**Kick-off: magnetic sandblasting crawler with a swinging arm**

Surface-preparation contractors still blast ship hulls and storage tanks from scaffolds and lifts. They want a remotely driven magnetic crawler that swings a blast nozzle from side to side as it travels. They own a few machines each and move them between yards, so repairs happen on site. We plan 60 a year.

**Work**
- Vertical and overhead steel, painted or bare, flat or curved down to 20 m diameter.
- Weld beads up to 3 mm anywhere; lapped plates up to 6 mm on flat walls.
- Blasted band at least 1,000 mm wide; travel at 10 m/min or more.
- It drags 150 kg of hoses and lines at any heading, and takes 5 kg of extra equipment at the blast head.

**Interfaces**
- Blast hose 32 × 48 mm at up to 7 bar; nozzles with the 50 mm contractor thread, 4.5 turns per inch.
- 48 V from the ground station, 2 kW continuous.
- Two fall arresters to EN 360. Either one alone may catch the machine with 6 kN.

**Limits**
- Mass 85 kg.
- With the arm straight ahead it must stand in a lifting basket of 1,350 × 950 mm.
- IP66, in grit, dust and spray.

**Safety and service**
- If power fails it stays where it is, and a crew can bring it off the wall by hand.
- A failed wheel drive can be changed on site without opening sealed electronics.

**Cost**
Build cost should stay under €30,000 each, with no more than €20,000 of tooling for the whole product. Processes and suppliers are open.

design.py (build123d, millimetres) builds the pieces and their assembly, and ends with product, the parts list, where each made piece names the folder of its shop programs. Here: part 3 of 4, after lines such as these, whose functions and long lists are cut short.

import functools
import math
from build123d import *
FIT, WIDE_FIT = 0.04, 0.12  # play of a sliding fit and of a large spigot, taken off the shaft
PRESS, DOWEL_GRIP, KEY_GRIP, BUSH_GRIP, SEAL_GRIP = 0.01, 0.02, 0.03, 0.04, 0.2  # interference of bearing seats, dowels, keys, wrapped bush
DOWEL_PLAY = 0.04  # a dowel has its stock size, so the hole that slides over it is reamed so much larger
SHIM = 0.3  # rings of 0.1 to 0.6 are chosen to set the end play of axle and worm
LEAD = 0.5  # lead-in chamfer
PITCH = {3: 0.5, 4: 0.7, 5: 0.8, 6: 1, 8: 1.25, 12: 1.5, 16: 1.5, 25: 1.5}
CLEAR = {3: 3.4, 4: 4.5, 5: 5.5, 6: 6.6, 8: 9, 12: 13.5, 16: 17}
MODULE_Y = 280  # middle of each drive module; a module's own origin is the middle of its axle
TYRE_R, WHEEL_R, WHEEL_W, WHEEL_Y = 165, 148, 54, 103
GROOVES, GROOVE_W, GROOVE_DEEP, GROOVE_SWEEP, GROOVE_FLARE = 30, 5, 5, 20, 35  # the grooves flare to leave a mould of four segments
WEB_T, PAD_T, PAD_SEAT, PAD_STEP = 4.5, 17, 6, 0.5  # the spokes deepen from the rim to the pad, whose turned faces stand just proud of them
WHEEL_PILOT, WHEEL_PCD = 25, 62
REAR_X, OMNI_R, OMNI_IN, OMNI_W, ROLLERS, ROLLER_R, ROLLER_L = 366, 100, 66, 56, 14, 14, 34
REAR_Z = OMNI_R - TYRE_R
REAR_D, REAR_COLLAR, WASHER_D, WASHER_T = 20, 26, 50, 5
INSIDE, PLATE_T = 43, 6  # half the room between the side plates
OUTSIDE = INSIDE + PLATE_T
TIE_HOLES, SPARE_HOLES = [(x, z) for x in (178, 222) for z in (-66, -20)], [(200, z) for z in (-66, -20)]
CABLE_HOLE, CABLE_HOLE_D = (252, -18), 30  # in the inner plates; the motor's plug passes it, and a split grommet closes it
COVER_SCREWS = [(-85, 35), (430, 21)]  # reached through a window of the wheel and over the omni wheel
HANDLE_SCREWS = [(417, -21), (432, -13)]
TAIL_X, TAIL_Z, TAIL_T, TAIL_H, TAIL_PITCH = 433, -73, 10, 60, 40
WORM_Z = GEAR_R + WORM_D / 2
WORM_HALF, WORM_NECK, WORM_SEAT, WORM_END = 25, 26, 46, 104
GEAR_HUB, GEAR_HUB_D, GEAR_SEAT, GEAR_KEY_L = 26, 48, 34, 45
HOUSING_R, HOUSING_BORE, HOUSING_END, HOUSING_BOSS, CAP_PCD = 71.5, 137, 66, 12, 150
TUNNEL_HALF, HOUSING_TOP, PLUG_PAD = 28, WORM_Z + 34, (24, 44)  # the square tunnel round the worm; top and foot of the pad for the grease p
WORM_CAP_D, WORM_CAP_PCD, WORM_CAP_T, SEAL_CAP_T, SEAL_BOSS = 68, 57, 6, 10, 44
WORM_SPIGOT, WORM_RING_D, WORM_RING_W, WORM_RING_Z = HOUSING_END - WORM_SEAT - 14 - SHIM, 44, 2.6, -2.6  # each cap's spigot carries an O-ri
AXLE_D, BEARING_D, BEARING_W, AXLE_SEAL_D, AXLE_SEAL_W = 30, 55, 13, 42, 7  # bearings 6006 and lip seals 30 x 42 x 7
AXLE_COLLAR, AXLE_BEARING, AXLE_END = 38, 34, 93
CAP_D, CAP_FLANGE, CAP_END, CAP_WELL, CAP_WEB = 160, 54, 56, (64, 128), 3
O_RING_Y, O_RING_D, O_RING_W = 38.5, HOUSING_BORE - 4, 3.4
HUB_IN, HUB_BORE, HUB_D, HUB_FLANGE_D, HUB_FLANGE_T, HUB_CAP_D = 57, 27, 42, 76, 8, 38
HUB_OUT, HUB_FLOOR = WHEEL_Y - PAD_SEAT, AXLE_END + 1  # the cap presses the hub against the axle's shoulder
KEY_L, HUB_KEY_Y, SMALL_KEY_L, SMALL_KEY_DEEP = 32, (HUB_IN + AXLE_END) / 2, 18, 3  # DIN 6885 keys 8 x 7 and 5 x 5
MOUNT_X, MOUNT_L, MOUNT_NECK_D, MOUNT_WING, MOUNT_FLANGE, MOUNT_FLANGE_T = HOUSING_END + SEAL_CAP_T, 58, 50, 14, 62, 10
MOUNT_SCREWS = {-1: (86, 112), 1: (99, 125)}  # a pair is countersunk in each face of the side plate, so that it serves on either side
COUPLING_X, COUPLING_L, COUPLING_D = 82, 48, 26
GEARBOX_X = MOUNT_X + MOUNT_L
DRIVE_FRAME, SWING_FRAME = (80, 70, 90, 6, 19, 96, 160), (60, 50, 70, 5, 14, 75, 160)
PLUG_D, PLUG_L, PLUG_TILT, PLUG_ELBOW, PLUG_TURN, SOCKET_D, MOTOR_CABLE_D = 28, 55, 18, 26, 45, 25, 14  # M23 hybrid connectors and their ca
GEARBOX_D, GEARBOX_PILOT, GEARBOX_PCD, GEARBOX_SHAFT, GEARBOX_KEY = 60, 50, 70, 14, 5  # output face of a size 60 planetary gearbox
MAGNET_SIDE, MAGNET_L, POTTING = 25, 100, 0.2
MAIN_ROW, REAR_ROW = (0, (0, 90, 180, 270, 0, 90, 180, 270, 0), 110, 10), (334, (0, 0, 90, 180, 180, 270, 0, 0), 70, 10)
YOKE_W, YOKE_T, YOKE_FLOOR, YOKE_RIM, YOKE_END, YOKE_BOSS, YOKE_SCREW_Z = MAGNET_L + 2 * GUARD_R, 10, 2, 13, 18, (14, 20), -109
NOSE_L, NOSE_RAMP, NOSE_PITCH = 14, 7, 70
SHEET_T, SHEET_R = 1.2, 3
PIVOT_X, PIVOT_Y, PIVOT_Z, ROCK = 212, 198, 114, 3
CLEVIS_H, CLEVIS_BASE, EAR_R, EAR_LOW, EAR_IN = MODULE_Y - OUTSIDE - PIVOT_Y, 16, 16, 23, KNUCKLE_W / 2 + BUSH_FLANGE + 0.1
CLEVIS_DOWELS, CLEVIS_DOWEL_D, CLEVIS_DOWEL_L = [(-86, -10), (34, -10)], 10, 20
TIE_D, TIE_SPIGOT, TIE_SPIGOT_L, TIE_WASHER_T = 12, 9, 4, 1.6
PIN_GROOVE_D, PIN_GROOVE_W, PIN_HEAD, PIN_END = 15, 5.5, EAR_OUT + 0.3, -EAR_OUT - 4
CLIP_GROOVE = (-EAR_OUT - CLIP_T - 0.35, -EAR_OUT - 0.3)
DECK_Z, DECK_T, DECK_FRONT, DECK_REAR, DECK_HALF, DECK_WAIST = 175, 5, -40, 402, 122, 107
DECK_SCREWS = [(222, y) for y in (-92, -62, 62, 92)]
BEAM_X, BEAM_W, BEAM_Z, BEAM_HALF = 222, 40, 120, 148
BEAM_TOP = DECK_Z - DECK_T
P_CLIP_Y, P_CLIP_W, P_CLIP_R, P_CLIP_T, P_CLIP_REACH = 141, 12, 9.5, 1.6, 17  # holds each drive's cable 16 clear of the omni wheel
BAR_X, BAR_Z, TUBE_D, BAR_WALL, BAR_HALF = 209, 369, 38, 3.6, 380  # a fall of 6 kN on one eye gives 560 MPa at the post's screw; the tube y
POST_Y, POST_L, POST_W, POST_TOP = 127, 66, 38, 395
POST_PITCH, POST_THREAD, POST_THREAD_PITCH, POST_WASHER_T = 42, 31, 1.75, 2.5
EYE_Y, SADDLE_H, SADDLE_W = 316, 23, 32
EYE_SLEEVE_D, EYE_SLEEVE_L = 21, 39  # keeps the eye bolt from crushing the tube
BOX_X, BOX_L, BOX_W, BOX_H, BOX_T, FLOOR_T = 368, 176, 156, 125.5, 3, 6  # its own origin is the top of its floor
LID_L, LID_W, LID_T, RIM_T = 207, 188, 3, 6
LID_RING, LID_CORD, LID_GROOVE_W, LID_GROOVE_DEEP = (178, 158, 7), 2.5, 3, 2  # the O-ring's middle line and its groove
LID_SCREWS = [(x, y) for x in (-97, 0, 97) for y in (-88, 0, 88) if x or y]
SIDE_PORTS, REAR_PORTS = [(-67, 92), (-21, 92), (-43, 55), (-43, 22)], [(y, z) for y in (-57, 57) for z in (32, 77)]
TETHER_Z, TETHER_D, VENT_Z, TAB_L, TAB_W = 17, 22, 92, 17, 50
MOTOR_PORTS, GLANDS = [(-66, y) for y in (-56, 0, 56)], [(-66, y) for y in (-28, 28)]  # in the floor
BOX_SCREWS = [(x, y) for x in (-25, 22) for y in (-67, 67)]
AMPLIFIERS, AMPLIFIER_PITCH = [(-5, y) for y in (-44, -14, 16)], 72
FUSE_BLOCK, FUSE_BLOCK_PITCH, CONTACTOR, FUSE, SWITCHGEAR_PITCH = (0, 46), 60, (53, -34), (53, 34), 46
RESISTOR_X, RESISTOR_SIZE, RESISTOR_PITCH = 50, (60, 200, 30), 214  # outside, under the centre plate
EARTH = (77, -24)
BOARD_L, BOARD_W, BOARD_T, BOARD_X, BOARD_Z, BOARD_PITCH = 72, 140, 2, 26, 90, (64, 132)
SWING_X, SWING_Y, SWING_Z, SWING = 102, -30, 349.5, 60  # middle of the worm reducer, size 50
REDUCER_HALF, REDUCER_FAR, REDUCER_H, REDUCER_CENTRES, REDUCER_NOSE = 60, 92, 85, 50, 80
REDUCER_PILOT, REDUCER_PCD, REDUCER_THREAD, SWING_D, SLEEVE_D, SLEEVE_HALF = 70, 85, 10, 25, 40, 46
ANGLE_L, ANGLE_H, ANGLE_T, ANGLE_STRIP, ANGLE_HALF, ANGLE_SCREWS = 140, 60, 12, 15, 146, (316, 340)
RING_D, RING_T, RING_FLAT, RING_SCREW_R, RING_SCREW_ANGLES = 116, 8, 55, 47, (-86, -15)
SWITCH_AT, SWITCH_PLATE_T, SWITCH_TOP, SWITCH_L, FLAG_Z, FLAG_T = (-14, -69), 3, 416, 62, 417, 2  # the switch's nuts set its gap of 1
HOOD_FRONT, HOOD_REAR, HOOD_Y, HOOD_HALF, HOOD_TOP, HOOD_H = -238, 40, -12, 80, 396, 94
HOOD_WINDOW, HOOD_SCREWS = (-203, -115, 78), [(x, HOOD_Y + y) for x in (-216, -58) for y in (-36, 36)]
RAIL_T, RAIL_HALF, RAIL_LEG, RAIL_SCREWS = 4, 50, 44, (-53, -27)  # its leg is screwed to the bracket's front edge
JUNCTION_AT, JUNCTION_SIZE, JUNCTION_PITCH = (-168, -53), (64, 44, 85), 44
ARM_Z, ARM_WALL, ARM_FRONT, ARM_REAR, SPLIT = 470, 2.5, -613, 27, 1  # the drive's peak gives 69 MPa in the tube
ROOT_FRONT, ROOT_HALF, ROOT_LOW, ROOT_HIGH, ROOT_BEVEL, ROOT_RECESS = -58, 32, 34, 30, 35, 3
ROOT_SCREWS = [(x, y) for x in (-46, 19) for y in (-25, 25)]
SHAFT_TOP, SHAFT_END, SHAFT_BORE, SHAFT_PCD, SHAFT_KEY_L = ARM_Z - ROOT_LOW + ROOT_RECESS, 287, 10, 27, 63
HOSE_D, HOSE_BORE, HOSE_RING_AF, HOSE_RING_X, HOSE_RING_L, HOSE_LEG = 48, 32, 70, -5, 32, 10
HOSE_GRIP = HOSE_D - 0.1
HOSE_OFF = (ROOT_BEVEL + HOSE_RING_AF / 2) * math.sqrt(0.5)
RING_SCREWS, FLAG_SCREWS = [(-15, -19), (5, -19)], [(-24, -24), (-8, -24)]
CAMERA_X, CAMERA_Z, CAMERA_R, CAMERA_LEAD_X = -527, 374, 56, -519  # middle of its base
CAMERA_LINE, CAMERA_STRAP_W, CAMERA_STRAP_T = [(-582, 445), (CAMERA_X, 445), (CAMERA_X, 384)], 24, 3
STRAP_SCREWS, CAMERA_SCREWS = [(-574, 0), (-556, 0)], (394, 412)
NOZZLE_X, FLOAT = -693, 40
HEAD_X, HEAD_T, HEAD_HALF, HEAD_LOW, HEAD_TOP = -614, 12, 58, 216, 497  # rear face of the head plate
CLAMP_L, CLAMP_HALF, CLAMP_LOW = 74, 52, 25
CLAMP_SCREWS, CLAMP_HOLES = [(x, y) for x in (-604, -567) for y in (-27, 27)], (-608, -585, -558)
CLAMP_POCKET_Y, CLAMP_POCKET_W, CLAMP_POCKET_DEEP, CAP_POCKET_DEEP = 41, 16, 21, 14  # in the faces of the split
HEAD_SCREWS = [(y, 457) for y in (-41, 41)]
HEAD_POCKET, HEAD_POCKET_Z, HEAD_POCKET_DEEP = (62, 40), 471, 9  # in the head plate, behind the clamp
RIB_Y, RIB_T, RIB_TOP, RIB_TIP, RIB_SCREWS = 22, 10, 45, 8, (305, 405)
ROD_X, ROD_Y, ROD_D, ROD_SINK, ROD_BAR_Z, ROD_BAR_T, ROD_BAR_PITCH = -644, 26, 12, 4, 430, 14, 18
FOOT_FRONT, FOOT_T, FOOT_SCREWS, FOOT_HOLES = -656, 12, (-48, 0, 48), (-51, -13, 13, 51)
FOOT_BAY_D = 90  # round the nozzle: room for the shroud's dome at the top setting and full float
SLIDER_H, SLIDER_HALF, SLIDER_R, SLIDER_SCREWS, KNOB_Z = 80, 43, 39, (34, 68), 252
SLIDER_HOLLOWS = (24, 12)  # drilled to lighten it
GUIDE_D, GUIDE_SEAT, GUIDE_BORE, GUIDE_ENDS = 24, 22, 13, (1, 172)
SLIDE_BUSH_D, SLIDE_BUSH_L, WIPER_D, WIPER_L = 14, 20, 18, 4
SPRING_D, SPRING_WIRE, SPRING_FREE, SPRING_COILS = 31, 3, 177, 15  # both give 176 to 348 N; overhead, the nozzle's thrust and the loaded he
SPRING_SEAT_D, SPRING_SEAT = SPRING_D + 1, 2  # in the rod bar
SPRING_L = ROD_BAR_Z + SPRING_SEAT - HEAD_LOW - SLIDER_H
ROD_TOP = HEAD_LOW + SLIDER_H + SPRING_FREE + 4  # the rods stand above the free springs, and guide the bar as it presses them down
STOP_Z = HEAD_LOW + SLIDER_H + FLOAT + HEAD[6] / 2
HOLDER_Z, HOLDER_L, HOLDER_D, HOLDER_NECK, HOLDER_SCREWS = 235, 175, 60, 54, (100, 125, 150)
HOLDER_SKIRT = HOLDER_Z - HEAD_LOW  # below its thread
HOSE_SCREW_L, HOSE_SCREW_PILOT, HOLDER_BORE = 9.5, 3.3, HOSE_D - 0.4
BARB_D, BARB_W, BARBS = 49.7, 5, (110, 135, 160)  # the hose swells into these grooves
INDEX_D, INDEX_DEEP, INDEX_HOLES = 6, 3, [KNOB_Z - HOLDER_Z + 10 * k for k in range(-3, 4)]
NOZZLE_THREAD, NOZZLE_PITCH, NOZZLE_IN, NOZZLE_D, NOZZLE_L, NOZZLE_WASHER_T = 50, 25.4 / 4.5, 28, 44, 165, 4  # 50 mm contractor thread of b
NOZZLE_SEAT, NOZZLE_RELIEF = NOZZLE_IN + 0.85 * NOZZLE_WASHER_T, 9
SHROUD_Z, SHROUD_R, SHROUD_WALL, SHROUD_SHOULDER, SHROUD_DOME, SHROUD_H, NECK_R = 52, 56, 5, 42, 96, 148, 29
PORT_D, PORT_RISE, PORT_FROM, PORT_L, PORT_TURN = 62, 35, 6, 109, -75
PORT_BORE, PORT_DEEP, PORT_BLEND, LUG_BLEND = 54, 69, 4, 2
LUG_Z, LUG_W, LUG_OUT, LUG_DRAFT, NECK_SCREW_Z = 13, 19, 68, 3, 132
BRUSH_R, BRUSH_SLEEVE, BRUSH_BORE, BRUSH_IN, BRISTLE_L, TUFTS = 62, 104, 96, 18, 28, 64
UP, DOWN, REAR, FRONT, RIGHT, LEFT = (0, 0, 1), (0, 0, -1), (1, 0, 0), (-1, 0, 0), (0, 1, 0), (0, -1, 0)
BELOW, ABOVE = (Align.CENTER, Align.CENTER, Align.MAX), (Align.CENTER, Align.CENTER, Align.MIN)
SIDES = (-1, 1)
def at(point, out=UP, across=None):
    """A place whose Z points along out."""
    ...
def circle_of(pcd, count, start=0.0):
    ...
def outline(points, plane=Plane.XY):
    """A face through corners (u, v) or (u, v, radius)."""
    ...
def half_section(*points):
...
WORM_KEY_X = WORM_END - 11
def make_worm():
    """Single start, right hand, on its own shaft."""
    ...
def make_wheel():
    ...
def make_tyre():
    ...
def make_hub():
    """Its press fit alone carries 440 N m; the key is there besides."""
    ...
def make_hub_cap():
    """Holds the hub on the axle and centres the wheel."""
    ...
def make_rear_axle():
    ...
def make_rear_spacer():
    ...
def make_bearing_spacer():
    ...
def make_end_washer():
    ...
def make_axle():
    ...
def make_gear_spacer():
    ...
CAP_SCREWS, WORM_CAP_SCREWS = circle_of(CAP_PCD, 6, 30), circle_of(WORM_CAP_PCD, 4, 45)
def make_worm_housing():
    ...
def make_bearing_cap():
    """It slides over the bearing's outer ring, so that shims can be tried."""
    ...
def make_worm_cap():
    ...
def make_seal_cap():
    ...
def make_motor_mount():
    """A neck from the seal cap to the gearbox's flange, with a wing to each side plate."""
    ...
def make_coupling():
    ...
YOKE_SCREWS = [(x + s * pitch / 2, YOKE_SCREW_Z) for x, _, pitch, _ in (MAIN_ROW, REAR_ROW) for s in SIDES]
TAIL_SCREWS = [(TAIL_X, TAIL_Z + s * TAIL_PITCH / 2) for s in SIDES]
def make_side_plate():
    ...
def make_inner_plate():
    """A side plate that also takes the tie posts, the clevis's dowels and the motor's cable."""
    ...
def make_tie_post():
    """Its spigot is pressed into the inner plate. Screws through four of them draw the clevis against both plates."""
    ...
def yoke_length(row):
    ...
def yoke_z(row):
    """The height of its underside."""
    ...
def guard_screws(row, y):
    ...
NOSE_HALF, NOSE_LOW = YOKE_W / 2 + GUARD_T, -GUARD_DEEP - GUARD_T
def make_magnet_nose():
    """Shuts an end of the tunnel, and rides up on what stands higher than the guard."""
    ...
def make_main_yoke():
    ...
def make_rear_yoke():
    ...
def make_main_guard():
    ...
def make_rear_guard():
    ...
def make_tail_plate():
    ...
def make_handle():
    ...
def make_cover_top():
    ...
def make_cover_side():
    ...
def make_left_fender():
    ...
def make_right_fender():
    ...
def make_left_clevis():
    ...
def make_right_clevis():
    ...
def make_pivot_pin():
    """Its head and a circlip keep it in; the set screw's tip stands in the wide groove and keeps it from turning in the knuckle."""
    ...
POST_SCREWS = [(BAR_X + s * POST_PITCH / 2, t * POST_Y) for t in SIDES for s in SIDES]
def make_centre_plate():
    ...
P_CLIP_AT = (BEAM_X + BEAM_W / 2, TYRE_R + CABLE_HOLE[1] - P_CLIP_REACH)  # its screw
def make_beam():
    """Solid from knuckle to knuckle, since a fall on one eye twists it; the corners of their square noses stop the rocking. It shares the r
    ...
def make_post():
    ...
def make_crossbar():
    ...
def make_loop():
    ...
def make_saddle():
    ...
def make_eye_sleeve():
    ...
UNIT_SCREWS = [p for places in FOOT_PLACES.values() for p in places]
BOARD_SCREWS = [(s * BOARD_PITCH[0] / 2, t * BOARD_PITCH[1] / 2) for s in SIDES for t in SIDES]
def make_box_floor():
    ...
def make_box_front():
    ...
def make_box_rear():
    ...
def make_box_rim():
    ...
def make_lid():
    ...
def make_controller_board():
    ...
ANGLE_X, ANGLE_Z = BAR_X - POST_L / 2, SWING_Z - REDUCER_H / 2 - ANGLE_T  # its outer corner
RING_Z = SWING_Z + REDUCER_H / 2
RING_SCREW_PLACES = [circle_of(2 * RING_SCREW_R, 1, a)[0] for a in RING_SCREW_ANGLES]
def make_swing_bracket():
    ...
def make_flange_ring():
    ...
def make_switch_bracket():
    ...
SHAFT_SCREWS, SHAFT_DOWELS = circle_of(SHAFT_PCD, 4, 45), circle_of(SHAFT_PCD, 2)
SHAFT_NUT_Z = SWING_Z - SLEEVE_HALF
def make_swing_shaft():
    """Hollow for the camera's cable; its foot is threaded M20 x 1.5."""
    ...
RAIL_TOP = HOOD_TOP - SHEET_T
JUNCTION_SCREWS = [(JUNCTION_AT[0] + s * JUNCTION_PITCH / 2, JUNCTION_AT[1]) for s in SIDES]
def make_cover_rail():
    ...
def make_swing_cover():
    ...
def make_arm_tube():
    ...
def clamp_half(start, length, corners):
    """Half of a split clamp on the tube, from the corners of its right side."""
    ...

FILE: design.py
def make_root_block():
    with BuildPart() as root:
        clamp_half(ROOT_FRONT, ARM_REAR - ROOT_FRONT, [(ROOT_HALF, -SPLIT / 2), (ROOT_HALF, -ROOT_LOW)])
        drilled([at((0, 0, -ROOT_LOW), DOWN)], SLEEVE_D, ROOT_RECESS, LEAD)
        drilled([at((0, 0, 0))], SHAFT_BORE, ROOT_LOW)
        drilled([at((x, y, 0)) for x, y in SHAFT_DOWELS], 6 + DOWEL_PLAY, ROOT_LOW)
        counterbored([at((x, y, 0)) for x, y in SHAFT_SCREWS], 6, 25, ROOT_LOW)
        tapped([at((x, y, -SPLIT / 2)) for x, y in ROOT_SCREWS], 6, 13)
        tapped([at((x, ROOT_HALF, z), RIGHT) for x, z in RING_SCREWS], 5, 11)
        tapped([at((x, -ROOT_HALF, z), LEFT) for x, z in FLAG_SCREWS], 4, 9)
    return root.part


BEVEL_SUM = ROOT_BEVEL * math.sqrt(2)
BEVEL_HOLE = at((HOSE_RING_X, -BEVEL_SUM / 2, BEVEL_SUM / 2), (0, -1, 1))


def make_root_cap():
    with BuildPart() as cap:
        clamp_half(ROOT_FRONT, ARM_REAR - ROOT_FRONT, [(ROOT_HALF, SPLIT / 2), (ROOT_HALF, BEVEL_SUM - ROOT_HALF), (BEVEL_SUM - ROOT_HIGH, ROOT_HIGH)])
        counterbored([at((x, y, ROOT_HIGH)) for x, y in ROOT_SCREWS], 6, ROOT_HIGH - 14, ROOT_HIGH)
        drilled([at((16, 0, ROOT_HIGH))], 5, 15)
        drilled([BEVEL_HOLE], 8, ROOT_BEVEL)
    return cap.part


PINCH_Y, PINCH_Z = HOSE_OFF + 29, HOSE_OFF + 11


def make_hose_ring():
    flat = HOSE_RING_AF / 2
    short = flat * math.tan(math.pi / 8)
    ring = [(HOSE_OFF + y, HOSE_OFF + z) for y, z in ((short, -flat), (flat, -short), (flat, short), (short, flat), (-short, flat), (-flat, short), (-flat, 3 - short))]
    leg = [(ROOT_HALF, BEVEL_SUM - ROOT_HALF + 3, 6.5), (ROOT_HALF, -27), (ROOT_HALF + HOSE_LEG, -27), (ROOT_HALF + HOSE_LEG, HOSE_OFF - flat, 6.5)]
    with BuildPart() as clamp:
        extrude(outline(ring + leg, Plane.YZ.offset(HOSE_RING_X)), HOSE_RING_L / 2, both=True)
        drilled([at((HOSE_RING_X + HOSE_RING_L / 2, HOSE_OFF, HOSE_OFF), REAR)], HOSE_GRIP, HOSE_RING_L, LEAD)
        block((-40, 40), (HOSE_OFF, HOSE_OFF + 40), (HOSE_OFF - 1, HOSE_OFF + 1), Mode.SUBTRACT)
        counterbored([at((HOSE_RING_X, PINCH_Y, HOSE_OFF + flat))], 5, HOSE_OFF + flat - PINCH_Z, flat)
        tapped([at((HOSE_RING_X, PINCH_Y, HOSE_OFF - 1))], 5, 10)
        drilled([at((x, ROOT_HALF + HOSE_LEG, z), RIGHT) for x, z in RING_SCREWS], CLEAR[5], HOSE_LEG)
    return clamp.part


def make_flag():
    low, x = FLAG_Z + FLAG_T - ARM_Z, (FLAG_SCREWS[0][0] + FLAG_SCREWS[1][0]) / 2
    with BuildPart() as flag:
        extrude(bent([(SWITCH_AT[1] - 4, low), (-ROOT_HALF - FLAG_T, low), (-ROOT_HALF - FLAG_T, -17)], FLAG_T, FLAG_T, Plane.YZ.offset(x)), 14, both=True)
        fillet(flag.edges().filter_by(Axis.Z).group_by(Axis.Y)[0], 8)
        drilled([at((x, -ROOT_HALF, z), RIGHT) for x, z in FLAG_SCREWS], CLEAR[4], FLAG_T)
    return flag.part


def clamp_pockets(start, z, depth):
    """One on each side of the tube, as far as the clamp's rear wall."""
    with BuildSketch(Plane.XY.offset(z)) as pockets:
        with Locations(*[(HEAD_X + start, s * CLAMP_POCKET_Y) for s in SIDES]):
            RectangleRounded(CLAMP_L - start - 4, CLAMP_POCKET_W, 7, align=(Align.MIN, Align.CENTER))
    extrude(pockets.sketch, depth, mode=Mode.SUBTRACT)


def make_head_clamp():
    with BuildPart() as clamp:
        clamp_half(HEAD_X, CLAMP_L, [(CLAMP_HALF, -SPLIT / 2), (CLAMP_HALF, -CLAMP_LOW)])
        tapped([at((x, y, -SPLIT / 2)) for x, y in CLAMP_SCREWS], 6, 13)
        tapped([at((HEAD_X, y, z - ARM_Z), FRONT) for y, z in HEAD_SCREWS], 8, 20)
        drilled([at((x, y, -CLAMP_LOW), DOWN) for x, y in STRAP_SCREWS], 5, 10)
        clamp_pockets(28, -SPLIT / 2, -CLAMP_POCKET_DEEP)
    return clamp.part


def make_head_cap():
    top = HEAD_TOP - ARM_Z
    with BuildPart() as cap:
        clamp_half(HEAD_X, CLAMP_L, [(CLAMP_HALF, SPLIT / 2), (CLAMP_HALF, top - 12), (CLAMP_HALF - 12, top)])
        counterbored([at((x, y, top)) for x, y in CLAMP_SCREWS], 6, top - 19, top)
        drilled([at((x, 0, top)) for x in CLAMP_HOLES], 6, 12)
        clamp_pockets(4, SPLIT / 2, CAP_POCKET_DEEP)
    return cap.part


# ================================================================ head: the plate shares the arm's origin, the foot and rod bar only its axis
HEAD_FRONT = HEAD_X - HEAD_T
RIB_PLACES = [(s * RIB_Y, z) for s in SIDES for z in RIB_SCREWS]
ROD_BAR_SCREWS = [(s * ROD_BAR_PITCH / 2, ROD_BAR_Z + ROD_BAR_T / 2) for s in SIDES]


def make_head_plate():
    with BuildPart() as plate:
        with BuildSketch(Plane.YZ.offset(HEAD_FRONT)):
            with Locations((0, HEAD_LOW)):
                Rectangle(2 * HEAD_HALF, HEAD_TOP - HEAD_LOW, align=(Align.CENTER, Align.MIN))
            for y, width in ((-40, 20), (0, 24), (40, 20)):
                for z, height in ((286, 80), (388, 68)):
                    with Locations((y, z)):
                        RectangleRounded(width, height, 6, mode=Mode.SUBTRACT)
            for d, places in ((CLEAR[8], HEAD_SCREWS), (CLEAR[5], RIB_PLACES), (CLEAR[6], ROD_BAR_SCREWS), (6, [(0, STOP_Z)])):
                with Locations(*places):
                    Circle(d / 2, mode=Mode.SUBTRACT)
        extrude(amount=HEAD_T)
        with BuildSketch(Plane.YZ.offset(HEAD_X)):
            with Locations((0, HEAD_POCKET_Z)):
                RectangleRounded(*HEAD_POCKET, 6)
        extrude(amount=-HEAD_POCKET_DEEP, mode=Mode.SUBTRACT)
        counterbored([at((HEAD_FRONT, y, z), FRONT) for y, z in RIB_PLACES], 5, 6, HEAD_T)
        tapped([at((HEAD_X - HEAD_T / 2, y, HEAD_LOW), DOWN) for y in FOOT_SCREWS], 6, 15)
    return plate.part


def make_head_rib():
    top = ARM_Z - CLAMP_LOW
    with BuildPart() as rib:
        extrude(outline([(0, HEAD_LOW), (RIB_TIP, HEAD_LOW), (RIB_TOP, top - 35, 20), (RIB_TOP, top), (0, top)], Plane.XZ), RIB_T / 2, both=True)
        tapped([at((0, 0, z), FRONT) for z in RIB_SCREWS], 5, 12)
    return rib.part


def make_head_foot():
    with BuildPart() as foot:
        extrude(outline([(x, y, 3) for x, y in ((FOOT_FRONT, -HEAD_HALF), (HEAD_X + RIB_TIP, -HEAD_HALF), (HEAD_X + RIB_TIP, HEAD_HALF), (FOOT_FRONT, HEAD_HALF))]), -FOOT_T)
        drilled([at((NOZZLE_X, 0, 0))], FOOT_BAY_D, FOOT_T)
        drilled([at((ROD_X, s * ROD_Y, 0)) for s in SIDES], ROD_D, ROD_SINK, LEAD)
        drilled([at((ROD_X, s * ROD_Y, 0)) for s in SIDES] + [at((HEAD_X - HEAD_T / 2, y, 0)) for y in FOOT_SCREWS], CLEAR[6], FOOT_T)
        drilled([at((HEAD_X + RIB_TIP / 2, y, 0)) for y in FOOT_HOLES], CLEAR[3], FOOT_T)
    return foot.part


def make_rod_bar():
    half, front = ROD_Y + HEAD_FRONT - ROD_X, 2 * ROD_X - HEAD_FRONT
    with BuildPart() as bar:
        extrude(outline([(front, -half, 12), (HEAD_FRONT, -half), (HEAD_FRONT, half), (front, half, 12)]), ROD_BAR_T)
        drilled([at((ROD_X, s * ROD_Y, 0), DOWN) for s in SIDES], SPRING_SEAT_D, SPRING_SEAT)
        drilled([at((ROD_X, s * ROD_Y, SPRING_SEAT), DOWN) for s in SIDES], ROD_D, ROD_BAR_T, LEAD)
        tapped([at((HEAD_FRONT, y, ROD_BAR_T / 2), REAR) for y, _ in ROD_BAR_SCREWS], 6, 15)
    return bar.part


ROD_L = ROD_TOP - HEAD_LOW + ROD_SINK


def make_guide_rod():
    with BuildPart() as rod:
        revolve(half_section((0, 0), (ROD_D - FIT, 0, LEAD), (ROD_D - FIT, ROD_L, LEAD), (0, ROD_L)))
        tapped([at((0, 0, 0), DOWN)], 6, 14)
    return rod.part


def make_slider():
    """Its origin is on the nozzle's axis."""
    rod, back = ROD_X - NOZZLE_X, HEAD_FRONT - 1 - NOZZLE_X
    side = [(-SLIDER_R, SLIDER_R, SLIDER_R - 8), (rod - 28, SLIDER_R, 11), (rod - 16, SLIDER_HALF, 6), (back, SLIDER_HALF, 3)]
    with BuildPart() as slider:
        extrude(outline(side + [(p[0], -p[1], *p[2:]) for p in side[::-1]]), SLIDER_H)
        drilled([at((0, 0, SLIDER_H))], HOLDER_D, SLIDER_H, LEAD)
        drilled([at((rod, s * ROD_Y, SLIDER_H)) for s in SIDES], GUIDE_SEAT, SLIDER_H, 0.3)
        drilled([at((rod - 1, 0, SLIDER_H))], SLIDER_HOLLOWS[0], SLIDER_H)
        drilled([at((rod - 21, s * 31, SLIDER_H)) for s in SIDES], SLIDER_HOLLOWS[1], SLIDER_H)
        drilled([at((rod, s * SLIDER_HALF, z), (0, s, 0)) for s in SIDES for z in SLIDER_SCREWS], 6, 9)
        drilled([at((0, -SLIDER_R, KNOB_Z - HEAD_LOW), LEFT)], 12, 12)  # M12 x 1.5
    return slider.part


def make_guide_sleeve():
    """Its origin is level with the slider's underside; each end takes a bush and a wiper."""
    low, high = GUIDE_ENDS
    seats = [(WIPER_D, 0, 0.3), (WIPER_D, WIPER_L), (SLIDE_BUSH_D, WIPER_L, 0.3), (SLIDE_BUSH_D, WIPER_L + SLIDE_BUSH_L), (GUIDE_BORE, WIPER_L + SLIDE_BUSH_L)]
    outside = [(GUIDE_SEAT - FIT, low, LEAD), (GUIDE_SEAT - FIT, SLIDER_H), (GUIDE_D, SLIDER_H), (GUIDE_D, high, 1)]
    with BuildPart() as sleeve:
        revolve(half_section(*outside, *[(p[0], high - p[1], *p[2:]) for p in seats], *[(p[0], low + p[1], *p[2:]) for p in seats[::-1]]))
    return sleeve.part


def make_head_spring():
    return make_ring(SPRING_D - 2 * SPRING_WIRE, SPRING_D, SPRING_L)


def make_nozzle_holder():
    """The hose ends on the nozzle's washer, so that the grit meets no aluminium."""
    relief, wide = NOZZLE_SEAT - NOZZLE_RELIEF, NOZZLE_THREAD + 1
    with BuildPart() as holder:
        revolve(half_section((NOZZLE_THREAD, 0), (wide, -LEAD), (wide, -HOLDER_SKIRT, LEAD), (HOLDER_D - 0.1, -HOLDER_SKIRT, 1), (HOLDER_D - 0.1, 66), (HOLDER_NECK, 69), (HOLDER_NECK, HOLDER_L),
                             (HOLDER_BORE, HOLDER_L, 1.5), (HOLDER_BORE, NOZZLE_SEAT), (wide, NOZZLE_SEAT), (wide, relief), (NOZZLE_THREAD, relief)))
        drilled([at((0, 0, z + BARB_W)) for z in BARBS], BARB_D, BARB_W)
        drilled([at((0, -HOLDER_D / 2, z), LEFT) for z in INDEX_HOLES], INDEX_D, INDEX_DEEP)
        drilled(HOSE_SCREW_PLACES, HOSE_SCREW_PILOT, 5)
    return holder.part


PORT_PLACE = at((0, 0, PORT_FROM), (math.cos(math.radians(PORT_RISE)), 0, math.sin(math.radians(PORT_RISE))), RIGHT)


def shroud_bell(wall, neck, low=0.0, high=SHROUD_H):
    """The half section of the shroud's bell, so far inside its skin."""
    r = SHROUD_R - wall
    return outline([(0, low), (r, low), (r, SHROUD_SHOULDER + 22 - wall / 2, 46 - wall), (neck, SHROUD_DOME - wall, 10 + wall), (neck, high), (0, high)], Plane.XZ)


def shroud_skin(low=0.0, high=SHROUD_H):
    with BuildPart() as skin:
        revolve(shroud_bell(0, NECK_R, low, high))
        with Locations(PORT_PLACE * Pos(0, 0, 46)):
            Cylinder(PORT_D / 2, PORT_L - 46, align=ABOVE)
        fillet(skin.edges(Select.NEW), PORT_BLEND)
        for s in SIDES:
            with BuildSketch(Plane(at((0, s * LUG_OUT, LUG_Z), (0, -s, 0)))) as lug:
                RectangleRounded(LUG_W, LUG_W, 3)
            extrude(lug.sketch, LUG_OUT - BRUSH_BORE / 2, taper=-LUG_DRAFT)
            fillet(skin.edges(Select.NEW), LUG_BLEND)
    return skin.part


def make_shroud():
    with BuildPart() as shroud:
        add(shroud_skin())
        revolve(shroud_bell(SHROUD_WALL, NOZZLE_D / 2 + 0.1), mode=Mode.SUBTRACT)
        drilled([PORT_PLACE * Pos(0, 0, PORT_L)], PORT_BORE, PORT_DEEP)
        drilled([at((0, 0, 0), DOWN)], BRUSH_SLEEVE, BRUSH_IN)
        drilled([at((0, s * LUG_OUT, LUG_Z), (0, s, 0)) for s in SIDES], 6, LUG_OUT - BRUSH_BORE / 2)
        drilled([at((0, s * NECK_R, NECK_SCREW_Z), (0, s, 0)) for s in SIDES], 6, 10)
    return shroud.part


def make_camera_strap():
    with BuildPart() as strap:
        extrude(bent(CAMERA_LINE, CAMERA_STRAP_T, CAMERA_STRAP_T), CAMERA_STRAP_W / 2, both=True)
        drilled([at((x, y, CAMERA_LINE[0][1])) for x, y in STRAP_SCREWS] + [at((CAMERA_X, 0, z), REAR) for z in CAMERA_SCREWS], CLEAR[5], CAMERA_STRAP_T)
    return strap.part


# ================================================================ assembly
if __name__ == "__main__":
    MODULES = [Pos(0, s * MODULE_Y, TYRE_R) for s in SIDES]
    PIVOTS = [(PIVOT_X, s * PIVOT_Y, PIVOT_Z) for s in SIDES]
    ARM = Pos(SWING_X, SWING_Y, 0)
    TUBE, REDUCER, HOLDER = ARM * Pos(0, 0, ARM_Z), ARM * Pos(0, 0, SWING_Z), ARM * Pos(NOZZLE_X, 0, HOLDER_Z)
    SHROUD = ARM * Location((NOZZLE_X, 0, SHROUD_Z), PORT_TURN)
    BOX = Pos(BOX_X, 0, DECK_Z + FLOOR_T)
    LID_Z = BOX_H + RIM_T
    WORM_LINE = at((0, 0, WORM_Z), REAR, DOWN)
    MOTOR_X = GEARBOX_X + DRIVE_FRAME[5]
    SWING_FACE = (SWING_X - REDUCER_NOSE, SWING_Y + REDUCER_CENTRES, SWING_Z)
    SWING_CASE, SWING_LINE = at(SWING_FACE, FRONT, LEFT), at(SWING_FACE, FRONT, DOWN)
    TIES = [module * at((x, 0, z), (0, s, 0)) for module, s in zip(MODULES, SIDES) for x, z in TIE_HOLES]
    P_CLIPS = [at((P_CLIP_AT[0], s * P_CLIP_Y, P_CLIP_AT[1]), REAR, UP) for s in SIDES]

    def each(*places):
        """The same places in both modules."""
        return [module * place for module in MODULES for place in places]

    def both(y, spots=((0, 0),)):
        """Places on both sides of both modules, facing outward."""
        return each(*[at((x, t * y, z), (0, t, 0)) for t in SIDES for x, z in spots])

    def on(base, z, spots, out=UP):
        return [base * at((x, y, z), out) for x, y in spots]

    def yoke_place(row):
        return Pos(row[0], 0, yoke_z(row))

    def magnet_row(row):
        """North points up, rearward, down and forward in turn, which gathers the field under the row."""
        return [yoke_place(row) * Pos((k - (len(row[1]) - 1) / 2) * MAGNET_SIDE, 0, -MAGNET_SIDE / 2) * Rot(0, north, 0) for k, north in enumerate(row[1])]

    def copies(piece, places):
        return [place * piece for place in places]

    axle_inner, axle_outer = make_bearing(AXLE_D, BEARING_D, BEARING_W)
    worm_inner, worm_outer = make_bearing(20, 47, 14)
    omni_inner, omni_outer = make_bearing(20, 42, 12)
    drive_motor, drive_rotor = make_motor(DRIVE_FRAME)
    swing_motor, swing_rotor = make_motor(SWING_FRAME)
    drive_gearbox, drive_output, drive_input = make_gearbox(DRIVE_FRAME)
    swing_gearbox, swing_output, swing_input = make_gearbox(SWING_FRAME)
    reducer, reducer_output, reducer_worm = make_reducer()
    REAR_AT, PLATES = [(REAR_X, REAR_Z)], each(at((0, -INSIDE, 0), LEFT), at((0, OUTSIDE, 0), LEFT))
    worm_seats = each(*[at((s * WORM_SEAT, 0, WORM_Z), (s, 0, 0)) for s in SIDES])
    omni_seats = [hub * Pos(0, 0, z) for hub in both(OMNI_IN, REAR_AT) for z in (0, OMNI_W - 12)]
    MOTOR_PLUGS = [*each(at((MOTOR_X, 0, WORM_Z), REAR) * plug_place(DRIVE_FRAME)), SWING_CASE * Pos(0, 0, SWING_FRAME[5]) * plug_place(SWING_FRAME)]
    MODULE_GROMMETS = [module * at((CABLE_HOLE[0], -s * INSIDE, CABLE_HOLE[1]), (0, -s, 0)) for module, s in zip(MODULES, SIDES)]
    MOTOR_SOCKETS = [BOX * at((x, y, -FLOOR_T), DOWN, FRONT) * Rot(0, 0, s * PLUG_TURN) for (x, y), s in zip(MOTOR_PORTS, (-1, 0, 1))]
    BOX_PLUGS = [socket * Pos(0, 0, 12) for socket in MOTOR_SOCKETS]
    INPUT_CLAMPS = [*[(place * clamp_screw_place(DRIVE_FRAME), DRIVE_FRAME) for place in each(at((GEARBOX_X, 0, WORM_Z), REAR))], (SWING_CASE * clamp_screw_place(SWING_FRAME), SWING_FRAME)]
    NOSES = each(*[yoke_place(row) * Rot(0, 0, turn) * Pos(yoke_length(row) / 2, 0, 0) for row in (MAIN_ROW, REAR_ROW) for turn in (180, 0)])
    GUIDES = [ARM * Pos(ROD_X, s * ROD_Y, HEAD_LOW) for s in SIDES]
    CAMERA = ARM * Pos(CAMERA_X, 0, CAMERA_Z)

    assembly = Compound(children=[
        Pos(0, 0, DECK_Z) * make_centre_plate(),  # Centre plate-1
        Pos() * make_beam(),  # Beam-1
        *copies(make_sunk_screw(6, 16), on(Pos(), DECK_Z, DECK_SCREWS)),  # Deck screw
        Pos(RESISTOR_X, 0, BEAM_TOP) * make_resistor(),  # Braking resistor-1
        *copies(make_cap_screw(4, 8), on(Pos(), BEAM_TOP - 3, RESISTOR_SCREWS, DOWN)),  # Resistor screw
        *copies(make_post(), [Pos(BAR_X, s * POST_Y, BEAM_TOP) for s in SIDES]),  # Post
        *copies(make_ring(13, 24, POST_WASHER_T), on(Pos(), BEAM_Z, POST_SCREWS, DOWN)),  # Post washer
        *copies(make_cap_screw(12, 80), on(Pos(), BEAM_Z - POST_WASHER_T, POST_SCREWS, DOWN)),  # Post screw
        Pos(BAR_X, 0, BAR_Z) * make_crossbar(),  # Crossbar-1
        Pos(BAR_X, 0, BAR_Z) * make_loop(),  # Loop-1
        *copies(make_cap_screw(8, 55), [at((BAR_X + POST_L / 2 - 8, s * POST_Y, BAR_Z), REAR) for s in SIDES]),  # Crossbar screw
        *copies(make_saddle(), [at((BAR_X, s * EYE_Y, BAR_Z), way) for s in SIDES for way in (UP, DOWN)]),  # Saddle
        *copies(make_eye_sleeve(), [Pos(BAR_X, s * EYE_Y, BAR_Z - EYE_SLEEVE_L / 2) for s in SIDES]),  # Eye sleeve
        *copies(make_eye_bolt(), [Pos(BAR_X, s * EYE_Y, BAR_Z + SADDLE_H) for s in SIDES]),  # Tether eye
        *copies(make_lock_nut(), [at((BAR_X, s * EYE_Y, BAR_Z - SADDLE_H), DOWN) for s in SIDES]),  # Eye nut
        *copies(make_pivot_pin(), [at(p, REAR) for p in PIVOTS]),  # Pivot pin
        *copies(make_circlip(), [at(p, REAR, DOWN) * Pos(0, 0, CLIP_GROOVE[0]) for p in PIVOTS]),  # Circlip
        *copies(make_set_screw(6, 10), [Pos(p) * Pos(0, 0, PIN_GROOVE_D / 2 + 10) for p in PIVOTS]),  # Pin screw
        *copies(make_p_clip(), P_CLIPS),  # Cable clip
        *copies(make_cap_screw(5, 10), [clip * Pos(0, 0, P_CLIP_T) for clip in P_CLIPS]),  # Clip screw

        *copies(make_worm_housing(), MODULES),  # Worm housing
        *copies(make_side_plate(), PLATES[::3]),  # Side plate
        *copies(make_inner_plate(), PLATES[1:3]),  # Inner plate
        *copies(make_bearing_cap(), both(0)),  # Bearing cap
        *copies(make_o_ring(O_RING_D, 2.5), both(O_RING_Y)),  # Cap O-ring
        *copies(make_ring(AXLE_D - FIT, AXLE_SEAL_D + SEAL_GRIP, AXLE_SEAL_W), both(CAP_END - AXLE_SEAL_W)),  # Axle seal
        *copies(make_ring(45, BEARING_D - 0.2, SHIM), both(AXLE_BEARING + BEARING_W)),  # Axle shim
        *copies(make_cap_screw(5, 20), both(CAP_FLANGE, CAP_SCREWS)),  # Bearing cap screw
        *copies(axle_outer, both(AXLE_BEARING)),  # Axle bearing outer
        *copies(axle_inner, both(AXLE_BEARING)),  # Axle bearing inner
        *copies(make_axle(), each(at((0, 0, 0), RIGHT))),  # Axle
        *copies(make_worm_wheel(), each(at((0, 0, 0), RIGHT))),  # Worm wheel
        *copies(make_gear_spacer(), each(at((0, GEAR_HUB, 0), RIGHT))),  # Gear spacer
        *copies(make_key(10, 8, GEAR_KEY_L), each(at((GEAR_SEAT / 2 - 5, 0, 0), REAR))),  # Gear key
        *copies(make_key(8, 7, KEY_L), each(*[at((HUB_BORE / 2 - 4, t * HUB_KEY_Y, 0), REAR) for t in SIDES])),  # Hub key
        *copies(make_hub(), both(0)),  # Hub
        *copies(make_hub_cap(), both(0)),  # Hub cap
        *copies(make_sunk_screw(8, 25), both(HUB_OUT + 7)),  # Hub screw
        *copies(make_wheel(), both(WHEEL_Y)),  # Wheel
        *copies(make_tyre(), each(*[at((0, t * WHEEL_Y, 0), LEFT) * Rot(0, 0, 180 / GROOVES) for t in SIDES])),  # Tyre
        *copies(make_sunk_screw(8, 25), both(HUB_OUT + PAD_T, circle_of(WHEEL_PCD, 4))),  # Wheel screw
        *copies(make_worm(), each(WORM_LINE)),  # Worm
        *copies(worm_outer, worm_seats),  # Worm bearing outer
        *copies(worm_inner, worm_seats),  # Worm bearing inner
        *copies(make_ring(37, 46.8, SHIM), [seat * Pos(0, 0, 14) for seat in worm_seats]),  # Worm shim
        *copies(make_o_ring(WORM_RING_D, 2), each(*[at((s * (HOUSING_END + WORM_RING_Z), 0, WORM_Z), REAR) for s in SIDES])),  # Worm O-ring
        *copies(make_worm_cap(), each(at((-HOUSING_END, 0, WORM_Z), FRONT))),  # Worm cap
        *copies(make_crank_plug(), each(at((-HOUSING_END - WORM_CAP_T, 0, WORM_Z), FRONT))),  # Crank plug
        *copies(make_seal_cap(), each(at((HOUSING_END, 0, WORM_Z), REAR))),  # Seal cap
        *copies(make_ring(20 - FIT, 35 + SEAL_GRIP, 7), each(at((MOUNT_X - 4, 0, WORM_Z), REAR))),  # Worm seal
        *copies(make_cap_screw(5, 16), each(*[at((x, y, WORM_Z + z), way) for x, way in ((-HOUSING_END - WORM_CAP_T, FRONT), (MOUNT_X - 5.5, REAR)) for y, z in WORM_CAP_SCREWS])),  # Worm cap screw
        *copies(make_plug(12, 17, 6, 9), each(Pos(0, 0, HOUSING_TOP))),  # Grease plug
        *copies(make_key(GEARBOX_KEY, GEARBOX_KEY, SMALL_KEY_L), each(*[WORM_LINE * at((GEARBOX_SHAFT / 2 - SMALL_KEY_DEEP, 0, x), REAR, UP) for x in (WORM_KEY_X, GEARBOX_X - 17)])),  # Coupling key
        *copies(make_coupling(), each(WORM_LINE * Pos(0, 0, COUPLING_X))),  # Coupling

        *copies(make_set_screw(6, 8), each(Pos(COUPLING_X + COUPLING_L - 12, 0, WORM_Z + GEARBOX_SHAFT / 2 + 8))),  # Coupling screw
        *copies(make_motor_mount(), each(at((MOUNT_X, 0, WORM_Z), REAR))),  # Motor mount
        *copies(make_sunk_screw(6, 16), each(*[at((x, t * OUTSIDE, WORM_Z), (0, t, 0)) for t in SIDES for x in MOUNT_SCREWS[t]])),  # Mount screw
        *copies(drive_gearbox, each(at((GEARBOX_X, 0, WORM_Z), REAR))),  # Drive gearbox
        *copies(drive_output, each(WORM_LINE * Pos(0, 0, GEARBOX_X))),  # Drive gearbox output
        *copies(drive_input, each(at((GEARBOX_X, 0, WORM_Z), REAR))),  # Drive gearbox input
        *copies(make_cap_screw(4, 12), [place for place, _ in INPUT_CLAMPS]),  # Input clamp screw
        *copies(make_access_plug(), [place * Pos(0, 0, frame[0] / 2 - 4) for place, frame in INPUT_CLAMPS]),  # Access plug
        *copies(make_cap_screw(5, 20), each(*[at((GEARBOX_X - MOUNT_FLANGE_T, y, WORM_Z + z), FRONT) for y, z in GEARBOX_SCREWS])),  # Gearbox screw
        *copies(drive_motor, each(at((MOTOR_X, 0, WORM_Z), REAR))),  # Drive motor
        *copies(drive_rotor, each(at((MOTOR_X, 0, WORM_Z), REAR))),  # Drive rotor
        *copies(make_cap_screw(6, 20), each(*[at((MOTOR_X + 10, y, WORM_Z + z), REAR) for y, z in circle_of(DRIVE_FRAME[2], 4, 45)])),  # Motor screw
        *copies(make_motor_plug(), MOTOR_PLUGS),  # Motor plug
        *copies(make_module_grommet(), MODULE_GROMMETS),  # Module grommet
        *copies(make_rear_axle(), each(at((REAR_X, 0, REAR_Z), RIGHT))),  # Rear axle
        *copies(make_rear_spacer(), both(OUTSIDE, REAR_AT)),  # Rear spacer
        *copies(make_omni_wheel(), both(OMNI_IN + OMNI_W / 2, REAR_AT)),  # Omni wheel
        *copies(omni_outer, omni_seats),  # Omni bearing outer
        *copies(omni_inner, omni_seats),  # Omni bearing inner
        *copies(make_bearing_spacer(), both(OMNI_IN + 12, REAR_AT)),  # Bearing spacer
        *copies(make_end_washer(), both(OMNI_IN + OMNI_W, REAR_AT)),  # End washer
        *copies(make_sunk_screw(8, 20), both(OMNI_IN + OMNI_W + WASHER_T + 1, REAR_AT)),  # Rear axle screw
        *copies(make_main_yoke(), each(yoke_place(MAIN_ROW))),  # Main yoke
        *copies(make_rear_yoke(), each(yoke_place(REAR_ROW))),  # Rear yoke
        *copies(make_magnet(), each(*magnet_row(MAIN_ROW))),  # Main magnet
        *copies(make_magnet(), each(*magnet_row(REAR_ROW))),  # Rear magnet
        *copies(make_main_guard(), each(yoke_place(MAIN_ROW))),  # Main guard
        *copies(make_rear_guard(), each(yoke_place(REAR_ROW))),  # Rear guard
        *copies(make_button_screw(4, 8), each(*[yoke_place(row) * place for row in (MAIN_ROW, REAR_ROW) for place in guard_screws(row, NOSE_HALF)])),  # Guard screw
        *copies(make_magnet_nose(), NOSES),  # Magnet nose
        *copies(make_button_screw(5, 25), [nose * at((NOSE_L, t * NOSE_PITCH / 2, YOKE_T / 2), REAR) for nose in NOSES for t in SIDES]),  # Nose screw
        *copies(make_cap_screw(6, 16), both(OUTSIDE, YOKE_SCREWS)),  # Yoke screw
        *copies(make_tail_plate(), each(at((TAIL_X, 0, TAIL_Z), REAR))),  # Tail plate
        *copies(make_cap_screw(5, 16), both(OUTSIDE, TAIL_SCREWS)),  # Tail screw
        *copies(make_handle(), MODULES),  # Handle
        *copies(make_cap_screw(6, 16), both(OUTSIDE, HANDLE_SCREWS)),  # Handle screw
        *copies(make_cover_top(), MODULES),  # Cover top
        *copies(make_cover_side(), each(at((0, -OUTSIDE, 0), LEFT), at((0, OUTSIDE + SHEET_T, 0), LEFT))),  # Cover side
        *copies(make_left_fender(), each(Pos(0, -OUTSIDE - SHEET_T, 0))),  # Left fender
        *copies(make_right_fender(), each(Pos(0, OUTSIDE + SHEET_T, 0))),  # Right fender
        *copies(make_button_screw(5, 8), both(OUTSIDE + SHEET_T, COVER_SCREWS)),  # Cover screw
        Pos(PIVOTS[0]) * make_left_clevis(),  # Left clevis-1
        Pos(PIVOTS[1]) * make_right_clevis(),  # Right clevis-1
        *copies(make_pivot_bush(), [Pos(p) * at((t * EAR_IN, 0, 0), (-t, 0, 0)) for p in PIVOTS for t in SIDES]),  # Pivot bush
        *copies(make_dowel(CLEVIS_DOWEL_D, CLEVIS_DOWEL_L), [Pos(p) * at((x, s * (CLEVIS_H + PLATE_T), z), (0, -s, 0)) for p, s in zip(PIVOTS, SIDES) for x, z in CLEVIS_DOWELS]),  # Clevis dowel
        *copies(make_tie_post(), TIES),  # Tie post
        *copies(make_ring(6.4, 12, TIE_WASHER_T), [tie * Pos(0, 0, OUTSIDE) for tie in TIES]),  # Tie washer
        *copies(make_cap_screw(6, 110), [tie * Pos(0, 0, OUTSIDE + TIE_WASHER_T) for tie in TIES]),  # Tie screw

        BOX * make_box_floor(),  # Box floor-1
        BOX * make_box_front(),  # Box front-1
        BOX * make_box_rear(),  # Box rear-1
        BOX * Pos(0, 0, BOX_H) * make_box_rim(),  # Box rim-1
        BOX * Pos(0, 0, LID_Z - LID_GROOVE_DEEP / 2) * make_lid_ring(),  # Lid O-ring-1
        BOX * Pos(0, 0, LID_Z) * make_lid(),  # Lid-1
        *copies(make_sunk_screw(4, 8), on(BOX, LID_Z + LID_T, LID_SCREWS)),  # Lid screw
        *copies(make_cap_screw(6, 10), on(BOX, -FLOOR_T - DECK_T, BOX_SCREWS, DOWN)),  # Box screw
        *copies(make_gland(), on(BOX, -FLOOR_T, GLANDS, DOWN)),  # Gland
        *copies(make_socket(SOCKET_D, 12, 16), MOTOR_SOCKETS),  # Motor socket
        *copies(make_box_plug(), BOX_PLUGS),  # Box plug
        *copies(make_socket(16, 2.5, 16), [BOX * at((x, s * BOX_W / 2, z), (0, s, 0)) for s in SIDES for x, z in SIDE_PORTS]),  # Side socket
        *copies(make_socket(12, 9, 16), [BOX * at((BOX_L / 2, y, z), REAR) for y, z in REAR_PORTS]),  # Rear socket
        BOX * at((BOX_L / 2, 0, TETHER_Z), REAR) * make_socket(TETHER_D, 12, 16),  # Tether socket-1
        BOX * at((BOX_L / 2, 0, VENT_Z), REAR) * make_plug(12, 14, 5, 7),  # Vent-1
        *copies(make_footed_unit(60, 26, 60, AMPLIFIER_PITCH, 8), on(BOX, 0, AMPLIFIERS[::2])),  # Wheel servo drive
        BOX * Pos(AMPLIFIERS[1]) * make_footed_unit(60, 26, 52, AMPLIFIER_PITCH, 6),  # Swing servo drive-1
        BOX * Pos(FUSE_BLOCK) * make_footed_unit(48, 26, 30, FUSE_BLOCK_PITCH),  # Fuse block-1
        BOX * Location(CONTACTOR, 90) * make_footed_unit(34, 32, 52, SWITCHGEAR_PITCH),  # Contactor-1
        BOX * Location(FUSE, 90) * make_footed_unit(34, 20, 24, SWITCHGEAR_PITCH),  # Fuse-1
        *copies(make_cap_screw(4, 8), on(BOX, 3, UNIT_SCREWS)),  # Unit screw
        BOX * Pos(EARTH) * make_cap_screw(4, 6),  # Earth screw-1
        *copies(make_standoff(), on(BOX * Pos(BOARD_X, 0), 0, BOARD_SCREWS)),  # Standoff
        BOX * Pos(BOARD_X, 0, BOARD_Z) * make_controller_board(),  # Controller board-1
        *copies(make_cap_screw(3, 8), on(BOX * Pos(BOARD_X, 0), BOARD_Z + BOARD_T, BOARD_SCREWS)),  # Board screw

        Pos(ANGLE_X, 0, ANGLE_Z) * make_swing_bracket(),  # Swing bracket-1
        *copies(make_cap_screw(8, 25), [at((ANGLE_X - ANGLE_T, s * POST_Y, z), FRONT) for s in SIDES for z in ANGLE_SCREWS]),  # Bracket screw
        REDUCER * reducer,  # Swing reducer-1
        REDUCER * reducer_output,  # Swing reducer output-1
        at(SWING_FACE, REAR, DOWN) * reducer_worm,  # Swing reducer worm-1
        *copies(make_cap_screw(8, 20), on(ARM, ANGLE_Z, REDUCER_FACE, DOWN)),  # Reducer screw
        SWING_CASE * swing_gearbox,  # Swing gearbox-1
        SWING_LINE * swing_output,  # Swing gearbox output-1
        SWING_CASE * swing_input,  # Swing gearbox input-1
        SWING_LINE * at((GEARBOX_SHAFT / 2 - SMALL_KEY_DEEP, 0, -17), REAR, UP) * make_key(GEARBOX_KEY, GEARBOX_KEY, SMALL_KEY_L),  # Swing gearbox key-1
        SWING_CASE * Pos(0, 0, SWING_FRAME[5]) * swing_motor,  # Swing motor-1
        SWING_CASE * Pos(0, 0, SWING_FRAME[5]) * swing_rotor,  # Swing rotor-1
        *copies(make_cap_screw(5, 100), on(SWING_CASE, SWING_FRAME[5] + 10, circle_of(SWING_FRAME[2], 4, 45))),  # Swing motor screw
        ARM * Pos(0, 0, RING_Z) * make_flange_ring(),  # Flange ring-1
        *copies(make_button_screw(8, 16), on(ARM, RING_Z + RING_T, REDUCER_FACE)),  # Ring screw
        ARM * Pos(0, 0, RING_Z + RING_T) * make_switch_bracket(),  # Switch bracket-1
        *copies(make_button_screw(6, 10), on(ARM, RING_Z + RING_T + SWITCH_PLATE_T, RING_SCREW_PLACES)),  # Switch bracket screw
        ARM * Pos(*SWITCH_AT, SWITCH_TOP) * make_home_switch(),  # Home switch-1
        *copies(make_nut(12, 18, 6), [ARM * Pos(*SWITCH_AT, RING_Z + RING_T + z) for z in (-6, SWITCH_PLATE_T)]),  # Switch nut
        Pos() * make_cover_rail(),  # Cover rail-1
        *copies(make_cap_screw(6, 16), [at((ANGLE_X - ANGLE_L - RAIL_T, y, ANGLE_Z + ANGLE_T / 2), FRONT) for y in RAIL_SCREWS]),  # Rail screw
        Pos(*JUNCTION_AT, RAIL_TOP - RAIL_T) * make_junction_box(),  # Junction box-1
        *copies(make_sunk_screw(4, 12), on(Pos(), RAIL_TOP, JUNCTION_SCREWS)),  # Junction screw
        Pos() * make_swing_cover(),  # Swing cover-1
        *copies(make_button_screw(4, 6), on(Pos(), HOOD_TOP, HOOD_SCREWS)),  # Swing cover screw

        ARM * make_swing_shaft(),  # Swing shaft-1
        REDUCER * at((SWING_D / 2 - 4, 0, 0), REAR, UP) * make_key(8, 7, SHAFT_KEY_L),  # Swing key-1
        ARM * Pos(0, 0, SHAFT_NUT_Z - 3) * make_ring(21, 37, 3),  # Shaft washer-1
        ARM * Pos(0, 0, SHAFT_NUT_Z - 13) * make_nut(20, 30, 10),  # Shaft nut-1
        *copies(make_dowel(6, 16), on(ARM, SHAFT_TOP - 9, SHAFT_DOWELS)),  # Shaft dowel
        TUBE * make_root_block(),  # Root block-1
        *copies(make_cap_screw(6, 16), on(TUBE, -25, SHAFT_SCREWS)),  # Shaft screw
        TUBE * make_arm_tube(),  # Arm tube-1
        ARM * Pos(0, 0, SHAFT_END) * make_ring(8, SHAFT_BORE - 0.1, ARM_Z - 17 - SHAFT_END),  # Cable liner-1
        TUBE * Pos(CAMERA_LEAD_X, 0, ARM_WALL / 2 - TUBE_D / 2) * make_grommet(),  # Grommet-1
        TUBE * make_root_cap(),  # Root cap-1
        *copies(make_cap_screw(6, 25), on(TUBE, 14, ROOT_SCREWS)),  # Root screw
        TUBE * make_hose_ring(),  # Hose ring-1
        *copies(make_cap_screw(5, 20), [TUBE * at((x, ROOT_HALF + HOSE_LEG, z), RIGHT) for x, z in RING_SCREWS]),  # Hose ring screw
        TUBE * Pos(HOSE_RING_X, PINCH_Y, PINCH_Z) * make_cap_screw(5, 20),  # Pinch screw-1
        TUBE * make_flag(),  # Flag-1
        *copies(make_button_screw(4, 8), [TUBE * at((x, -ROOT_HALF - FLAG_T, z), LEFT) for x, z in FLAG_SCREWS]),  # Flag screw
        TUBE * make_head_clamp(),  # Head clamp-1
        TUBE * make_head_cap(),  # Head cap-1
        *copies(make_cap_screw(6, 30), on(TUBE, 19, CLAMP_SCREWS)),  # Head clamp screw
        ARM * make_head_plate(),  # Head plate-1
        *copies(make_cap_screw(8, 30), [ARM * at((HEAD_FRONT, y, z), FRONT) for y, z in HEAD_SCREWS]),  # Head plate screw
        *copies(make_head_rib(), [ARM * Pos(HEAD_X, s * RIB_Y, 0) for s in SIDES]),  # Head rib
        *copies(make_cap_screw(5, 16), [ARM * at((HEAD_FRONT + 6, y, z), FRONT) for y, z in RIB_PLACES]),  # Rib screw
        ARM * Pos(0, 0, HEAD_LOW) * make_head_foot(),  # Head foot-1
        *copies(make_cap_screw(6, 25), on(ARM, HEAD_LOW - FOOT_T, [(HEAD_X - HEAD_T / 2, y) for y in FOOT_SCREWS], DOWN)),  # Foot screw
        ARM * Pos(0, 0, ROD_BAR_Z) * make_rod_bar(),  # Rod bar-1
        *copies(make_cap_screw(6, 25), [ARM * at((HEAD_X, y, z), REAR) for y, z in ROD_BAR_SCREWS]),  # Rod bar screw
        *copies(make_guide_rod(), [ARM * Pos(ROD_X, s * ROD_Y, HEAD_LOW - ROD_SINK) for s in SIDES]),  # Guide rod
        *copies(make_cap_screw(6, 20), on(ARM, HEAD_LOW - FOOT_T, [(ROD_X, s * ROD_Y) for s in SIDES], DOWN)),  # Rod screw
        ARM * at((HEAD_FRONT, 0, STOP_Z), FRONT) * make_cap_screw(6, 12),  # Stop screw-1
        *copies(make_head_spring(), [guide * Pos(0, 0, SLIDER_H) for guide in GUIDES]),  # Head spring
        ARM * make_camera_strap(),  # Camera strap-1
        *copies(make_button_screw(5, 8), on(ARM, CAMERA_LINE[0][1] - CAMERA_STRAP_T, STRAP_SCREWS, DOWN)),  # Strap screw
        CAMERA * make_camera(),  # Camera-1
        CAMERA * CAMERA_SOCKET * make_camera_plug(),  # Camera plug-1
        *copies(make_button_screw(5, 10), [ARM * at((CAMERA_X - CAMERA_STRAP_T, 0, z), FRONT) for z in CAMERA_SCREWS]),  # Camera screw

        ARM * Pos(NOZZLE_X, 0, HEAD_LOW) * make_slider(),  # Slider-1
        *copies(make_guide_sleeve(), GUIDES),  # Guide sleeve
        *copies(make_set_screw(6, 6), [ARM * at((ROD_X, s * (SLIDER_HALF - FIT / 2), HEAD_LOW + z), (0, s, 0)) for s in SIDES for z in SLIDER_SCREWS]),  # Sleeve screw
        *copies(make_ring(ROD_D + FIT, SLIDE_BUSH_D + BUSH_GRIP, SLIDE_BUSH_L), [guide * Pos(0, 0, z) for guide in GUIDES for z in (GUIDE_ENDS[0] + WIPER_L, GUIDE_ENDS[1] - WIPER_L - SLIDE_BUSH_L)]),  # Slide bush
        *copies(make_ring(ROD_D - FIT, WIPER_D + SEAL_GRIP, WIPER_L), [guide * Pos(0, 0, z) for guide in GUIDES for z in (GUIDE_ENDS[0], GUIDE_ENDS[1] - WIPER_L)]),  # Wiper
        ARM * at((NOZZLE_X, -SLIDER_R, KNOB_Z), LEFT) * make_knob(),  # Knob-1
        HOLDER * make_nozzle_holder(),  # Nozzle holder-1
        HOLDER * make_hose(),  # Blast hose-1
        *copies(make_hose_screw(), [HOLDER * place for place in HOSE_SCREW_PLACES]),  # Hose screw
        HOLDER * Pos(0, 0, NOZZLE_IN) * make_ring(HOSE_BORE, NOZZLE_THREAD, NOZZLE_WASHER_T),  # Nozzle washer-1
        HOLDER * Pos(0, 0, NOZZLE_IN) * make_nozzle(),  # Nozzle-1
        SHROUD * make_shroud(),  # Shroud-1
        *copies(make_set_screw(6, 8), [SHROUD * at((0, s * (NOZZLE_D / 2 + 8), NECK_SCREW_Z), (0, s, 0)) for s in SIDES]),  # Shroud screw
        ARM * Pos(NOZZLE_X, 0, 0) * make_brush(),  # Brush-1
        *copies(make_set_screw(6, 12), [SHROUD * at((0, s * (BRUSH_SLEEVE / 2 + 11.9), LUG_Z), (0, s, 0)) for s in SIDES]),  # Brush screw
    ])

    def made(name, material, finish, **more):
        return {name: {"folder": name.lower().replace(" ", "_"), "material": material, "finish": finish, **more}}

    def bought(name, what, finish=None, grams=None, **more):
        return {name: {"bought": what, **({"finish": finish} if finish else {}), **({"grams": grams} if grams else {}), **more}}

    def thread(d, start, end, male=False, pitch=None):
        return {"male": male, "d": d, "pitch": pitch or PITCH[d], "from": list(start), "to": list(end)}

    def clamp_thread(frame):
        return [thread(4, *[(clamp_screw_place(frame) * Pos(0, 0, z)).position for z in (-4.5, -14)])]

    ALU, SHEET, STAINLESS, BRIGHT, WHITE, BLACK = "aluminium 6061-T6", "aluminium 5052-H32", "stainless steel 304", "aluminium", "white paint", "black plastic"
    DRIVE_MOTOR = "servo motor 48 V 750 W 3000 rpm 2.4 Nm, 3500 rpm at most, 80 mm frame, IP67, with spring brake and encoder"
    SWING_MOTOR = "servo motor 48 V 400 W 3000 rpm 1.3 Nm, 60 mm frame, IP67, with spring brake and multi-turn absolute encoder"
    DRIVE_GEARBOX, SWING_GEARBOX = "planetary gearbox size 60, 7:1, 25 Nm, 40 at peak, IP67, with clamping hub and adapter for an 80 mm motor", "planetary gearbox size 60, 8:1, IP67, with clamping hub"
    SWING_REDUCER, WORM_BEARING = "worm reducer NMRV050, 30:1, hollow output 25", "angular contact ball bearing 7204, 20 x 47 x 14"
